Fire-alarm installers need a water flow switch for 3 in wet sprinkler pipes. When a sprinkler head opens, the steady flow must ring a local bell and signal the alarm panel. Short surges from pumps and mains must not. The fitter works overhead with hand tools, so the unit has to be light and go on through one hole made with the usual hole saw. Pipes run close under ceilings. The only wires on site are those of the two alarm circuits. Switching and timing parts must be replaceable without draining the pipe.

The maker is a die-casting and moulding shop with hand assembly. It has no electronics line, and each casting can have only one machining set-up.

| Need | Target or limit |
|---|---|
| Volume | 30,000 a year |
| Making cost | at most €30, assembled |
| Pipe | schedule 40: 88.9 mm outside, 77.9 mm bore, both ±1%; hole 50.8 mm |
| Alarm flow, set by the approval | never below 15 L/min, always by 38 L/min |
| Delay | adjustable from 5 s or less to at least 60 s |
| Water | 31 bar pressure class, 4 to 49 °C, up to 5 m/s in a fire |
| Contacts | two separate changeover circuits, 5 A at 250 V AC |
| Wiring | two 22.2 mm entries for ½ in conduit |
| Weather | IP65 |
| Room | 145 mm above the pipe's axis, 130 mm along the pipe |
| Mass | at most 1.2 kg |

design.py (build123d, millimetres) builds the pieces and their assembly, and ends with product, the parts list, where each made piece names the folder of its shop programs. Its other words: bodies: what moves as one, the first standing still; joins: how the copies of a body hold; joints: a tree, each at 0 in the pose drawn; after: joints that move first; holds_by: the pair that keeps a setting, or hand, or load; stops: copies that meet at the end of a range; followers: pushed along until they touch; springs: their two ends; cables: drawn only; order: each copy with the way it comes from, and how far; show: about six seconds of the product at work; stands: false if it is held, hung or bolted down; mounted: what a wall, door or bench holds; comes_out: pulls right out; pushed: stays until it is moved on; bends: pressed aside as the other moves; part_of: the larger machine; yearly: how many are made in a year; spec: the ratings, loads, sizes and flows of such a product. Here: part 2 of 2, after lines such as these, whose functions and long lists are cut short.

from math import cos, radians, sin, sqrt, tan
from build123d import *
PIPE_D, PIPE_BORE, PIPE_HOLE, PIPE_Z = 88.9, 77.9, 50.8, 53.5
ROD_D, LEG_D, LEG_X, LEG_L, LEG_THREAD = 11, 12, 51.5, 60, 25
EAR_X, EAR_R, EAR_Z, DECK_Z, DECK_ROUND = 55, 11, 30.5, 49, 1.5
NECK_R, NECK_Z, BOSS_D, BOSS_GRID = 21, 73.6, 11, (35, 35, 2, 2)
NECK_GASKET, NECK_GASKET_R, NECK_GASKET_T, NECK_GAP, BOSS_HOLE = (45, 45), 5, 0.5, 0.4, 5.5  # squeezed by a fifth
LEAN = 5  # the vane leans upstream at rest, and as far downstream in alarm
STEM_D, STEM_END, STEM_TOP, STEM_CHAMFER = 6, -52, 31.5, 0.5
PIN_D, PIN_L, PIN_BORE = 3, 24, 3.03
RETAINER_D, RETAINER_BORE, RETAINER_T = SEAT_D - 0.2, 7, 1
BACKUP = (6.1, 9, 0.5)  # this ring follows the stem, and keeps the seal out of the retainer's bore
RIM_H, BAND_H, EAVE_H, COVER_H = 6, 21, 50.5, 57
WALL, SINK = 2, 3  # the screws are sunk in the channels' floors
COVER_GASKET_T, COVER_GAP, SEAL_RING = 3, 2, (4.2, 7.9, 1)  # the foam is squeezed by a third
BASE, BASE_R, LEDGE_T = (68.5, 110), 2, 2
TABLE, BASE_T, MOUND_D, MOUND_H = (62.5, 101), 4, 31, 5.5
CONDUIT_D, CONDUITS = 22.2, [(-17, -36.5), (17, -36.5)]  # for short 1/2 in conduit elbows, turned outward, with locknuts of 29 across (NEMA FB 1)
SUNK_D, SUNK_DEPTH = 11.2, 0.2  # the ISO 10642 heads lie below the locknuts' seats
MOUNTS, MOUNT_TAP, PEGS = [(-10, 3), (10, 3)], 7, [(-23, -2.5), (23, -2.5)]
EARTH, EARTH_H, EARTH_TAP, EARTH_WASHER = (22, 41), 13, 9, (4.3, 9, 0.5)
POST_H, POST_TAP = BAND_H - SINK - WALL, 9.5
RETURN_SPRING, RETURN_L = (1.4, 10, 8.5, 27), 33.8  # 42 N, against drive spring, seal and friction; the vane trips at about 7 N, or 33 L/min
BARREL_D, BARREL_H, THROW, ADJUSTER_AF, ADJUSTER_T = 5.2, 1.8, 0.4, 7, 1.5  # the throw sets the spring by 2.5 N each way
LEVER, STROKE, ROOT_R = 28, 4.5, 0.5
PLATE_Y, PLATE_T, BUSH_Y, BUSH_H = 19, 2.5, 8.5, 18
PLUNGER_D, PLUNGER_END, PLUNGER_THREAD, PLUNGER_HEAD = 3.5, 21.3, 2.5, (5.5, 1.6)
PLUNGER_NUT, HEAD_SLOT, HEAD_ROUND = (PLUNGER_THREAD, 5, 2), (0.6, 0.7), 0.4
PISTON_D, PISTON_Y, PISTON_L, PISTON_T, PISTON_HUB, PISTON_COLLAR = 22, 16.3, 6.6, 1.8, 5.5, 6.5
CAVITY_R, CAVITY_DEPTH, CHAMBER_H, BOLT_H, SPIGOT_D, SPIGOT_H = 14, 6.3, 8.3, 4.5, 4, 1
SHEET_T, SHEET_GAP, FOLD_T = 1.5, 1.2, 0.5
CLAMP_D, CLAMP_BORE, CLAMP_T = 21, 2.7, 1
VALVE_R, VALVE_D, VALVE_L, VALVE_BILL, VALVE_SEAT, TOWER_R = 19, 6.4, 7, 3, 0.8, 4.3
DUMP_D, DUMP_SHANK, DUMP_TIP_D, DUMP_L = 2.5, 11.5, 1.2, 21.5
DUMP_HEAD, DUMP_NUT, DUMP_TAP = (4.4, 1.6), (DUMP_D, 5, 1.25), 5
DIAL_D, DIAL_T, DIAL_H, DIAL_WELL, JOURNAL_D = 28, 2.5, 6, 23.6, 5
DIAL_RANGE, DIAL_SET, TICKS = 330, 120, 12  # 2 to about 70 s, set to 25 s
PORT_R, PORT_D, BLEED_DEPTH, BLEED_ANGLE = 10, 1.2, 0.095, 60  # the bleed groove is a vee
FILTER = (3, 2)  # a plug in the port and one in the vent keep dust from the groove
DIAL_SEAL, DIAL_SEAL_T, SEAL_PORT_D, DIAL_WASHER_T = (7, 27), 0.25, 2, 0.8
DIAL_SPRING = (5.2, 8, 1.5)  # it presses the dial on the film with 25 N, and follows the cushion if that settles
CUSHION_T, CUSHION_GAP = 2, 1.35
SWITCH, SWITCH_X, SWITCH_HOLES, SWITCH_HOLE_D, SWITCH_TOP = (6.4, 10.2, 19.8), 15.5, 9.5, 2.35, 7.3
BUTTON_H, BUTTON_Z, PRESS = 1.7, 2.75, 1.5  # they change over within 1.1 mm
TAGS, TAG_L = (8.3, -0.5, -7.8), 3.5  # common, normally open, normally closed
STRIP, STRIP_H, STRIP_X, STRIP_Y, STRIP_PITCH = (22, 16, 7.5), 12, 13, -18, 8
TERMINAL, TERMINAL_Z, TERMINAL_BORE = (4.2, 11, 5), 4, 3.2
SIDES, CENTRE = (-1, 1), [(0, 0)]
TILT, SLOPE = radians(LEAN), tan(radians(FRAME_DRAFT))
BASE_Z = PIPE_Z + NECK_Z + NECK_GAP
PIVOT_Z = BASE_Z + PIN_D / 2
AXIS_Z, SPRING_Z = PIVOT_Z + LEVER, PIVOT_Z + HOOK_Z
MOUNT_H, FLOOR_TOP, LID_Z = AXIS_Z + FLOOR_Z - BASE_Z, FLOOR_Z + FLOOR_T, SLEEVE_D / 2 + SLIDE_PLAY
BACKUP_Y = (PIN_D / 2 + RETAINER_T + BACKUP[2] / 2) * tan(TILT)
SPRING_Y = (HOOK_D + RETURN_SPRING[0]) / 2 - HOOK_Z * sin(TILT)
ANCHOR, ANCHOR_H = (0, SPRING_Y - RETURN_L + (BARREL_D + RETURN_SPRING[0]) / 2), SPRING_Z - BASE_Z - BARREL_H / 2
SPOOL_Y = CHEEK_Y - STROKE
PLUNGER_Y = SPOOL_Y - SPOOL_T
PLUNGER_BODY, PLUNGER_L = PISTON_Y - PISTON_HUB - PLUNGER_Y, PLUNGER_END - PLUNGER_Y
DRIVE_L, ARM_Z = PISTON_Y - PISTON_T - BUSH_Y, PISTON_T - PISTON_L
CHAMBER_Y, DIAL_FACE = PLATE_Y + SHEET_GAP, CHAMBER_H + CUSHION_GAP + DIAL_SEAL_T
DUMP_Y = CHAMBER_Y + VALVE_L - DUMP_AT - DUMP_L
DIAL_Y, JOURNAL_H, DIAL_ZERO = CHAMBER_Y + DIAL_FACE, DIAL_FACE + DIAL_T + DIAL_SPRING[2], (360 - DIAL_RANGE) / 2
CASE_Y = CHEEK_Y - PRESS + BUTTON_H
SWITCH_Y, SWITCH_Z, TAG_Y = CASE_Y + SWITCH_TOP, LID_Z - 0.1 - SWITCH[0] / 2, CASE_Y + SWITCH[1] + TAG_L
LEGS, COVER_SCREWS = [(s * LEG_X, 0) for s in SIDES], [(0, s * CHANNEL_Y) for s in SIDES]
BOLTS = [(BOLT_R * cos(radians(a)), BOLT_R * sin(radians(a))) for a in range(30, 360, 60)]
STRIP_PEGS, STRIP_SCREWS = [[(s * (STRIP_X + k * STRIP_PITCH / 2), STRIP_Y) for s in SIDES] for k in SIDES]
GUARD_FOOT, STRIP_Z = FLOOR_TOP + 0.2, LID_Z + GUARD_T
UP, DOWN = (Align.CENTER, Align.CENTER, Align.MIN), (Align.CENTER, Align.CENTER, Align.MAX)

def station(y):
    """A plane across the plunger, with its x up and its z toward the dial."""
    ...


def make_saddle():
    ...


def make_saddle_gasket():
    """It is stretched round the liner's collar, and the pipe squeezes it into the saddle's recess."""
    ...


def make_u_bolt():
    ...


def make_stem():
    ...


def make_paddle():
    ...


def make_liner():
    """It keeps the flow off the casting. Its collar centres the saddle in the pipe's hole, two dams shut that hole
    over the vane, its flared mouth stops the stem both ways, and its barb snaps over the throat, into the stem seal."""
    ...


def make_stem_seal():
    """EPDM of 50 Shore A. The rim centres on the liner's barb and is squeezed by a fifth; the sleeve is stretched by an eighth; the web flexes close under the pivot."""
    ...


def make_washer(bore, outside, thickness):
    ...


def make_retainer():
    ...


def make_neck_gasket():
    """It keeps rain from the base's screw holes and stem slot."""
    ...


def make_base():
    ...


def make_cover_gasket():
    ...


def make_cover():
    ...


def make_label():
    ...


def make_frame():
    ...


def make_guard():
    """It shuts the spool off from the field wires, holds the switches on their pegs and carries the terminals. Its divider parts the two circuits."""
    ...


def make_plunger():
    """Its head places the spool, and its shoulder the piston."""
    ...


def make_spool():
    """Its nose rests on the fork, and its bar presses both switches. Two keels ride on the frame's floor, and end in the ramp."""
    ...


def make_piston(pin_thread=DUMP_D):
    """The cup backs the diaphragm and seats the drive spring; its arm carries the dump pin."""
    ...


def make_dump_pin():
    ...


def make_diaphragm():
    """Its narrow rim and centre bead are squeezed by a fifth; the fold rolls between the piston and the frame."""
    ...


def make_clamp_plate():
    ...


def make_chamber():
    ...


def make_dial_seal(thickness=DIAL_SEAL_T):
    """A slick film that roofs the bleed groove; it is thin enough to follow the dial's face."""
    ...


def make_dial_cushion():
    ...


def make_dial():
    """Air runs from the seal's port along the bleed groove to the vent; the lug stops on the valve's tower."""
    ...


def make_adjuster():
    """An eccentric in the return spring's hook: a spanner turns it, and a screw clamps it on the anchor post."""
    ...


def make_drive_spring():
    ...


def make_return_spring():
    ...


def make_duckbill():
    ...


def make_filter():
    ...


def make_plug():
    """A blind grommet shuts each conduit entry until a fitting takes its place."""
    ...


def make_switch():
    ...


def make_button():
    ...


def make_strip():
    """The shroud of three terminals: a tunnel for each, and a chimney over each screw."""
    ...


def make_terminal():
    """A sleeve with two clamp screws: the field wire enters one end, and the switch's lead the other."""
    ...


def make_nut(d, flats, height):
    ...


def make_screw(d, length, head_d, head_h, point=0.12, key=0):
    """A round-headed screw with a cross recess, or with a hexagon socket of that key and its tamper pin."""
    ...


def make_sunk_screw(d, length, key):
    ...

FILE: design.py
def make_pin():
    with BuildPart() as p:
        Cylinder(PIN_D / 2, PIN_L, align=UP)
        chamfer(p.edges().filter_by(GeomType.CIRCLE), 0.3)
    return p.part


def on_axis(y):
    return Pos(0, 0, AXIS_Z) * station(y).location


def copies(name, count):
    return [f"{name}-{k + 1}" for k in range(count)]


def made(folder, material, finish, **more):
    return {"folder": folder, "material": material, "finish": finish, **more}

def thread(male, d, pitch, start, end, x=0):
    return {"male": male, "d": d, "pitch": pitch, "from": [x, 0, start], "to": [x, 0, end]}


def put(what, way, travel):
    return {"put": [what] if isinstance(what, str) else what, "from": way, "travel": travel}


if __name__ == "__main__":
    pipe, base, floor, vane = Pos(0, 0, PIPE_Z), Pos(0, 0, BASE_Z), Pos(0, 0, AXIS_Z + FLOOR_TOP), Pos(0, 0, PIVOT_Z) * Rot(LEAN, 0, 0)
    dial = on_axis(DIAL_Y) * Rot(0, 0, DIAL_ZERO + DIAL_SET)
    switches = [Pos(s * SWITCH_X, SWITCH_Y, AXIS_Z + SWITCH_Z) * Rot(0, -s * 90, 0) for s in SIDES]
    strips = [Pos(s * STRIP_X, STRIP_Y, AXIS_Z + STRIP_Z) for s in SIDES]
    assembly = Compound(children=[
        pipe * make_saddle(),  # Saddle-1
        pipe * make_saddle_gasket(),  # Saddle gasket-1
        Pos(0, 0, LEG_X + ROD_D / 2) * make_u_bolt(),  # U-bolt-1
        *[pipe * Pos(*at, DECK_Z) * Rot(0, 0, 10) * make_nut(LEG_D, 18, 10.8) for at in LEGS],  # U-bolt nut
        pipe * make_liner(),  # Throat liner-1
        vane * make_stem(),  # Stem-1
        vane * make_paddle(),  # Paddle-1
        base * Pos(0, 0, -RETAINER_T) * make_stem_seal(),  # Stem seal-1
        base * Pos(0, BACKUP_Y, -RETAINER_T - BACKUP[2]) * make_washer(*BACKUP),  # Back-up ring-1
        base * Pos(0, 0, -RETAINER_T) * make_retainer(),  # Retainer-1
        Pos(-PIN_L / 2, 0, PIVOT_Z) * Rot(0, 90, 0) * make_pin(),  # Pivot pin-1
        base * Pos(0, 0, -NECK_GASKET_T) * make_neck_gasket(),  # Neck gasket-1
        base * make_base(),  # Base-1
        *[base * at * Pos(0, 0, BASE_T - SUNK_DEPTH) * make_sunk_screw(5, 16, 3) for at in GridLocations(*BOSS_GRID)],  # Base screw
        base * Pos(*EARTH, EARTH_H) * make_washer(*EARTH_WASHER),  # Earth washer-1
        base * Pos(*EARTH, EARTH_H + EARTH_WASHER[2]) * make_screw(4, 8, 8, 3.1),  # Earth screw-1
        *[base * Pos(*at) * make_plug() for at in CONDUITS],  # Entry plug
        Pos(0, SPRING_Y, SPRING_Z) * Rot(90, 0, 0) * make_return_spring(),  # Return spring-1
        base * Pos(*ANCHOR, ANCHOR_H) * make_adjuster(),  # Adjuster-1
        base * Pos(*ANCHOR, ANCHOR_H + BARREL_H + ADJUSTER_T) * make_screw(2.5, 8, 5, 2.1),  # Adjuster screw-1
        Pos(0, 0, AXIS_Z) * make_frame(),  # Frame-1
        *[floor * Pos(*at) * make_screw(3, 8, 5.6, 2.4) for at in MOUNTS],  # Frame screw
        on_axis(PLUNGER_Y) * make_plunger(),  # Plunger-1
        on_axis(SPOOL_Y) * make_spool(),  # Trip spool-1
        on_axis(PISTON_Y) * make_piston(),  # Piston-1
        on_axis(BUSH_Y) * make_drive_spring(),  # Drive spring-1
        on_axis(DUMP_Y) * Pos(VALVE_R, 0) * make_dump_pin(),  # Dump pin-1
        on_axis(PISTON_Y + ARM_Z - DUMP_TAP - DUMP_NUT[2]) * Pos(VALVE_R, 0) * make_nut(*DUMP_NUT),  # Dump nut-1
        on_axis(PLATE_Y) * make_diaphragm(),  # Diaphragm-1
        on_axis(PISTON_Y + SHEET_GAP) * make_clamp_plate(),  # Clamp plate-1
        on_axis(PISTON_Y + SHEET_GAP + CLAMP_T) * make_nut(*PLUNGER_NUT),  # Plunger nut-1
        on_axis(CHAMBER_Y) * make_chamber(),  # Air chamber-1
        on_axis(CHAMBER_Y) * Pos(VALVE_R, 0) * make_duckbill(),  # Duckbill valve-1
        *[on_axis(CHAMBER_Y + BOLT_H) * Pos(*at) * make_screw(2.2, 9.5, 4.2, 1.8, 0.8) for at in BOLTS],  # Chamber screw
        on_axis(CHAMBER_Y + CAVITY_DEPTH - FILTER[1]) * Pos(-PORT_R, 0) * make_filter(),  # Air filter-1
        dial * Rot(0, 0, DIAL_RANGE / 2) * Pos(PORT_R, 0, DIAL_T) * make_filter(),  # Air filter-2
        on_axis(DIAL_Y - DIAL_SEAL_T - CUSHION_T) * make_dial_cushion(),  # Dial cushion-1
        on_axis(DIAL_Y - DIAL_SEAL_T) * make_dial_seal(),  # Dial seal-1
        dial * make_dial(),  # Dial-1
        on_axis(DIAL_Y + DIAL_T) * make_washer(*DIAL_SPRING),  # Dial spring-1
        on_axis(CHAMBER_Y + JOURNAL_H) * make_washer(2.7, 8, DIAL_WASHER_T),  # Dial washer-1
        on_axis(CHAMBER_Y + JOURNAL_H + DIAL_WASHER_T) * make_screw(2.2, 6.5, 4.2, 1.8, 0.8),  # Dial screw-1
        *[at * make_switch() for at in switches],  # Microswitch
        *[at * make_button() for at in switches],  # Switch button
        Pos(0, 0, AXIS_Z) * make_guard(),  # Guard-1
        *[at * make_strip() for at in strips],  # Terminal strip
        *[at * Pos(k * STRIP_PITCH, 0, TERMINAL_Z) * make_terminal() for at in strips for k in (-1, 0, 1)],  # Terminal
        *[Pos(*at, AXIS_Z + STRIP_Z + STRIP[2]) * make_screw(2.2, 16, 4.2, 1.8, 0.8) for at in STRIP_SCREWS],  # Strip screw
        base * Pos(0, 0, LEDGE_T) * make_cover_gasket(),  # Cover gasket-1
        base * make_cover(),  # Cover-1

        *[base * Pos(*at, BAND_H - SINK) * make_washer(*SEAL_RING) for at in COVER_SCREWS],  # Sealing ring
        *[base * Pos(*at, BAND_H - SINK + SEAL_RING[2]) * make_screw(4, 10, 7.6, 2.2, key=2.5) for at in COVER_SCREWS],  # Cover screw
        base * Pos(0, 0, COVER_H) * make_label(),  # Label-1
    ])

ABOVE, BELOW, FRONT, REAR, LEFT, RIGHT = [0, 0, 1], [0, 0, -1], [0, 1, 0], [0, -1, 0], [-1, 0, 0], [1, 0, 0]
STAINLESS = {"material": "stainless steel 304", "finish": "stainless steel"}
OVER_STEM = [[0, 0, 5], [0, -40 * sin(TILT), 40]]
MICROSWITCH, TERMINALS = "subminiature changeover microswitch 10 A 250 V, 1.5 N", "shrouded terminal strip, 3 way, 8 mm, 2.5 mm2, 20 A 300 V"
LIFT, SCREW_OUT = 84, 130 * 360
product = {
    "name": "Vane-type waterflow switch",
    "yearly": 30000,
    "pieces": {
        "Saddle": made("saddle", "aluminium A380", "aluminium"),
        "Saddle gasket": made("saddle_gasket", "rubber EPDM", "black rubber"),
        "U-bolt": made("u_bolt", "mild steel S235", "zinc steel"),
        "Throat liner": made("liner", "HDPE", "white plastic"),
        "Stem": made("stem", "stainless steel 304", "stainless steel"),
        "Paddle": made("paddle", "LDPE", "#dcdcde plastic"),
        "Stem seal": made("stem_seal", "rubber EPDM", "black rubber"),
        "Retainer": made("retainer", "stainless steel 304", "stainless steel"),
        "Neck gasket": made("neck_gasket", "rubber NBR", "dark grey rubber"),  # NBR-bound fibre jointing
        "Base": made("base", "aluminium A380", "aluminium"),
        "Return spring": made("return_spring", "stainless steel 304", "stainless steel"),
        "Adjuster": made("adjuster", "zinc", "zinc"),
        "Frame": made("frame", "PBT-GF30 V0", "black plastic"),
        "Guard": made("guard", "PBT-GF30 V0", "black plastic"),
        "Plunger": made("plunger", "brass C260", "brass", threads=[thread(True, PLUNGER_THREAD, 0.45, PLUNGER_L, PLUNGER_BODY + 0.7)]),
        "Trip spool": made("spool", "acetal (POM)", "white plastic"),

        "Piston": made("piston", "acetal (POM)", "white plastic", threads=[thread(False, 2.5, 0.45, ARM_Z, ARM_Z - DUMP_TAP, VALVE_R)]),
        "Drive spring": made("drive_spring", "stainless steel 304", "stainless steel"),
        "Dump pin": made("dump_pin", "stainless steel 304", "stainless steel", threads=[thread(True, 2.5, 0.45, DUMP_SHANK, 1)]),
        "Diaphragm": made("diaphragm", "silicone", "#b5482e rubber"),
        "Clamp plate": made("clamp_plate", "stainless steel 304", "stainless steel"),
        "Air chamber": made("chamber", "PBT-GF30 V0", "black plastic"),
        "Dial cushion": made("dial_cushion", "foam", "black rubber"),  # silicone sponge, sticky on both sides
        "Dial seal": made("dial_seal", "PET", "white plastic"),
        "Dial": made("dial", "acetal (POM)", "white plastic"),
        "Cover gasket": made("cover_gasket", "foam", "black rubber"),  # closed-cell EPDM sponge
        "Cover": made("cover", "aluminium A380", "#e3181f paint"),
        "Label": made("label", "PET", "#756a5a plastic"),
        "U-bolt nut": {"bought": "ISO4032 M12", "finish": "zinc steel"},
        "Pivot pin": {"bought": "hardened dowel pin ISO 8734 3x24", "material": "stainless steel 420", "finish": "stainless steel"},
        "Back-up ring": {"bought": "PTFE back-up ring 6.1 x 9 x 0.5", "material": "PTFE", "finish": "white plastic"},
        "Base screw": {"bought": "ISO10642 M5x16", **STAINLESS},
        "Earth washer": {"bought": "DIN137 M4", **STAINLESS},
        "Earth screw": {"bought": "ISO7045 M4x8", **STAINLESS},
        "Entry plug": {"bought": "blind grommet for a 22.2 hole in a 4 mm wall", "material": "rubber EPDM", "finish": "black rubber"},
        "Adjuster screw": {"bought": "ISO7045 M2.5x8", "finish": "zinc steel"},  # zinc plated, so that it doesn't corrode the zinc adjuster
        "Frame screw": {"bought": "ISO7045 M3x8", **STAINLESS},
        "Plunger nut": {"bought": "ISO4032 M2.5", **STAINLESS},
        "Dump nut": {"bought": "ISO4035 M2.5", **STAINLESS},
        "Duckbill valve": {"bought": "duckbill check valve 6.4 mm", "material": "silicone", "finish": "#b5482e rubber"},
        "Chamber screw": {"bought": "TAPPING 2.2x9.5"},
        "Air filter": {"bought": "porous polyethylene filter plug 3 x 2, 10 micron", "material": "HDPE", "finish": "white plastic"},
        "Dial spring": {"bought": "crest-to-crest wave spring 8 x 5.2, 3.5 free, 25 N at 1.5", "material": "stainless spring steel 301", "finish": "stainless steel"},
        "Dial washer": {"bought": "large washer DIN 9021 M2.5", **STAINLESS},
        "Dial screw": {"bought": "TAPPING 2.2x6.5"},
        "Microswitch": {"bought": MICROSWITCH, "material": "PBT-GF30 V0", "finish": "dark grey plastic"},
        "Switch button": {"bought": MICROSWITCH, "material": "PBT-GF30 V0", "finish": "red plastic"},
        "Terminal strip": {"bought": TERMINALS, "material": "PBT-GF30 V0", "finish": "black plastic"},
        "Terminal": {"bought": TERMINALS, "material": "brass C260", "finish": "brass"},
        "Strip screw": {"bought": "TAPPING 2.2x16"},
        "Sealing ring": {"bought": "sealing ring DIN 7603 A 4x8", "material": "PA6", "finish": "white plastic"},
        "Cover screw": {"bought": "ISO7380 M4x10", **STAINLESS},  # the kind with a tamper pin in its socket
    },
    "bodies": {
        "housing": [],
        "vane": ["Stem-1", "Paddle-1"],
        "plunger": ["Plunger-1", "Trip spool-1", "Piston-1", "Dump pin-1", "Dump nut-1", "Clamp plate-1", "Plunger nut-1"],
        "ring": ["Back-up ring-1"],
        "dial": ["Dial-1", "Air filter-2"],
        "cover": ["Cover-1", "Label-1", *copies("Sealing ring", 2)],  # the rings only lie in the cover's sinks
        **{f"cover screw {k}": [f"Cover screw-{k}"] for k in (1, 2)},
        **{f"button {k}": [f"Switch button-{k}"] for k in (1, 2)},
    },
    "joins": [
        ["Paddle-1", "Stem-1", "overmould"],
        ["Saddle gasket-1", "Saddle-1", "glue"],  # this holds it until the pipe clamps it
        ["Throat liner-1", "Saddle-1", "snap"],
        ["Trip spool-1", "Plunger-1", "press"],
        ["Air filter-1", "Air chamber-1", "press"],
        ["Air filter-2", "Dial-1", "press"],
        ["Dial cushion-1", "Air chamber-1", "glue"],
        ["Dial seal-1", "Dial cushion-1", "glue"],
        ["Plunger nut-1", "Clamp plate-1", "glue"],  # thread sealant locks the nut, and stops air under it and along its thread
        ["Label-1", "Cover-1", "glue"],
        *[[nut, "Saddle-1", "rests"] for nut in copies("U-bolt nut", 2)],  # on the pipe, the nuts clamp the saddle with 27 N m each
    ],
    "joints": [
        {"name": "swing", "type": "hinge", "on": "housing", "moves": "vane", "at": [0, 0, PIVOT_Z], "axis": LEFT, "range": [0, 2 * LEAN]},
        {"name": "float", "type": "slide", "on": "housing", "moves": "ring", "at": [0, BACKUP_Y, BASE_Z - RETAINER_T], "axis": REAR, "range": [0, 2 * BACKUP_Y]},
        {"name": "retard", "type": "slide", "on": "housing", "moves": "plunger", "at": [0, 0, AXIS_Z], "axis": FRONT, "range": [0, STROKE]},
        {"name": "delay", "type": "hinge", "on": "housing", "moves": "dial", "at": [0, DIAL_Y, AXIS_Z], "axis": FRONT, "range": [-DIAL_SET, DIAL_RANGE - DIAL_SET], "holds_by": ["Dial seal-1", "Dial-1"]},
        *[{"name": f"switch {k}", "type": "slide", "on": "housing", "moves": f"button {k}", "at": [s * (SWITCH_X - BUTTON_Z), CASE_Y, AXIS_Z + SWITCH_Z], "axis": FRONT, "range": [0, PRESS]} for k, s in enumerate(SIDES, 1)],
        {"name": "open", "type": "slide", "on": "housing", "moves": "cover", "at": [0, 0, BASE_Z], "axis": ABOVE, "range": [0, LIFT],
         "after": {"undo 1": SCREW_OUT, "undo 2": SCREW_OUT}, "comes_out": True, "holds_by": "hand"},
        *[{"name": f"undo {k}", "type": "screw", "on": "housing", "moves": f"cover screw {k}", "at": [*at, BASE_Z + POST_H], "axis": ABOVE,
           "pitch": 0.7, "range": [0, SCREW_OUT], "comes_out": True} for k, at in enumerate(COVER_SCREWS, 1)],
    ],
    "stops": [
        *[{"joint": "swing", "at": at, "between": ["Stem-1", "Throat liner-1"]} for at in (0, 2 * LEAN)],
        {"joint": "retard", "at": STROKE, "between": ["Trip spool-1", "Frame-1"]},
        *[{"joint": "delay", "at": at, "between": ["Dial-1", "Air chamber-1"]} for at in (-DIAL_SET, DIAL_RANGE - DIAL_SET)],
    ],
    "followers": [
        {"joint": "float", "between": ["Back-up ring-1", "Stem-1"], "pushed": True},
        {"joint": "retard", "between": ["Trip spool-1", "Stem-1"], "toward": 1},  # the trapped air makes it lag by the set delay
        *[{"joint": f"switch {k}", "between": [f"Switch button-{k}", "Trip spool-1"], "toward": -1} for k in (1, 2)],
    ],
    "bends": [["Diaphragm-1", "Piston-1"], ["Duckbill valve-1", "Dump pin-1"]],  # the diaphragm's centre is clamped on the piston and goes with it
    "springs": [
        {"copy": "Return spring-1", "from": ["vane", [0, SPRING_Y, SPRING_Z]], "to": ["housing", [0, SPRING_Y - RETURN_L, SPRING_Z]]},
        {"copy": "Drive spring-1", "from": ["housing", [0, BUSH_Y, AXIS_Z]], "to": ["plunger", [0, BUSH_Y + DRIVE_L, AXIS_Z]]},
    ],
    "cables": [{"d": 1.7, "finish": f"{colour} rubber", "through": [  # 0.75 mm2 leads, soldered on each switch tag and clamped in its own terminal
        ["housing", [s * (SWITCH_X - x), TAG_Y, AXIS_Z + SWITCH_Z], FRONT],
        ["housing", [s * (SWITCH_X - x), TAG_Y + 2.5, AXIS_Z + STRIP_Z], ABOVE],
        ["housing", [s * (STRIP_X + k * STRIP_PITCH), STRIP_Y + TERMINAL[1] / 2, AXIS_Z + STRIP_Z + TERMINAL_Z], REAR]]}
        for s in SIDES for k, x, colour in zip((-1, 0, 1), TAGS, ("black", "red", "blue"))],
    "order": [
        {"put": ["Saddle-1"]},
        put("Throat liner-1", BELOW, 55),
        put("Saddle gasket-1", BELOW, 30),
        {"group": "vane", "steps": [{"put": ["Stem-1"]}, put("Paddle-1", BELOW, 20)]},  # the paddle is moulded on
        put("@vane", [0, sin(TILT), -cos(TILT)], 95),
        {"put": ["Stem seal-1"], "path": OVER_STEM},
        {"put": ["Back-up ring-1"], "path": [[0, -40 * sin(TILT), 40 * cos(TILT)]]},
        {"put": ["Retainer-1"], "path": OVER_STEM},
        put("Neck gasket-1", ABOVE, 40),
        put("Pivot pin-1", RIGHT, 40),
        {"put": ["Base-1"], "path": OVER_STEM},
        put("Earth washer-1", ABOVE, 20),
        put([*copies("Base screw", 4), "Earth screw-1"], ABOVE, 45),
        put(copies("Entry plug", 2), BELOW, 10),
        {"group": "module", "steps": [
            {"put": ["Frame-1"]},
            {"group": "piston", "steps": [{"put": ["Piston-1"]}, put("Drive spring-1", REAR, 10)]},
            {"put": ["@piston"], "path": [[0, 0, 1.5], [0, -0.9, 0], [0, 0, 40]]},
            {"group": "plunger", "steps": [{"put": ["Plunger-1"]}, put("Trip spool-1", FRONT, 45)]},
            put("@plunger", REAR, 50),
            put("Diaphragm-1", FRONT, 10),
            put("Clamp plate-1", FRONT, 10),
            put("Plunger nut-1", FRONT, 10),
            {"group": "chamber", "steps": [{"put": ["Air chamber-1"]}, put(["Duckbill valve-1", "Air filter-1"], REAR, 10), put("Dial cushion-1", FRONT, 10), put("Dial seal-1", FRONT, 10)]},
            put("@chamber", FRONT, 10),
            put(copies("Chamber screw", 6), FRONT, 12),
            {"group": "dump", "steps": [{"put": ["Dump pin-1"]}, put("Dump nut-1", FRONT, 20)]},
            put("@dump", REAR, 20),
            *[put(copy, FRONT, 12) for copy in ("Dial-1", "Air filter-2", "Dial spring-1", "Dial washer-1", "Dial screw-1")],
            put([*copies("Microswitch", 2), *copies("Switch button", 2)], ABOVE, 30),
            put("Guard-1", ABOVE, 35),
            put([*copies("Terminal strip", 2), *copies("Terminal", 6)], ABOVE, 20),
            put(copies("Strip screw", 2), ABOVE, 25)]},
        put("Adjuster-1", ABOVE, 25),
        put("Adjuster screw-1", ABOVE, 25),
        put("Return spring-1", ABOVE, 30),  # it is hooked round the adjuster and stretched round the stem; then the adjuster is set
        put("@module", ABOVE, 30),
        put(copies("Frame screw", 2), ABOVE, 45),
        put("Cover gasket-1", ABOVE, 55),
        put("Cover-1", ABOVE, 60),
        put(copies("Sealing ring", 2), ABOVE, 45),
        put([*copies("Cover screw", 2), "Label-1"], ABOVE, 55),
        put("U-bolt-1", BELOW, 105),
        put(copies("U-bolt nut", 2), ABOVE, 20),
    ],
    "show": [
        {"move": {"undo 1": SCREW_OUT, "undo 2": SCREW_OUT}, "seconds": 0.5},
        {"move": {"open": LIFT}, "seconds": 0.5},
        {"move": {"delay": 180}, "seconds": 0.7},
        {"move": {"swing": 4}, "seconds": 0.4},
        {"move": {"swing": 0}, "seconds": 0.4},
        {"move": {"swing": 2 * LEAN}, "seconds": 2},
        {"move": {"swing": 0}, "seconds": 0.9},
        {"move": {"open": 0}, "seconds": 0.5},
        {"move": {"undo 1": 0, "undo 2": 0}, "seconds": 0.5},
    ],
    "stands": False,
    "mounted": ["Saddle-1"],
    "part_of": "wet sprinkler pipe",
    "spec": {
        "volts": 250,  # the contacts' rating; the panel or the bell's supply carries the fuse
        "ip": 65,  # with a plug or a sealed fitting in each entry
        "loads": [{"in": "Saddle-1", "bar": 31},
                  {"on": "Paddle-1", "newtons": 8, "way": REAR, "at": [0, 6.5, PIPE_Z]},  # at the alarm flow; beyond it the paddle folds away
                  {"on": "Stem-1", "newtons": 55, "way": REAR, "at": [0, 4.5, PIVOT_Z + STEM_END]}],  # the folded paddle's drag at 5.5 m/s
        "work": [{"drive": "swing", "by": "fluid", "out": "retard", "travel": STROKE}],
        "flows": [{"of": "air", "bar": 0.14, "in": [0, CHAMBER_Y + CAVITY_DEPTH, AXIS_Z - PORT_R], "out": [0, DIAL_Y + 1, AXIS_Z - PORT_R], "open": {"delay": -DIAL_SET}, "bore": 1}],  # at the shortest delay; at any other, the bleed groove is the narrowest place
    },
}
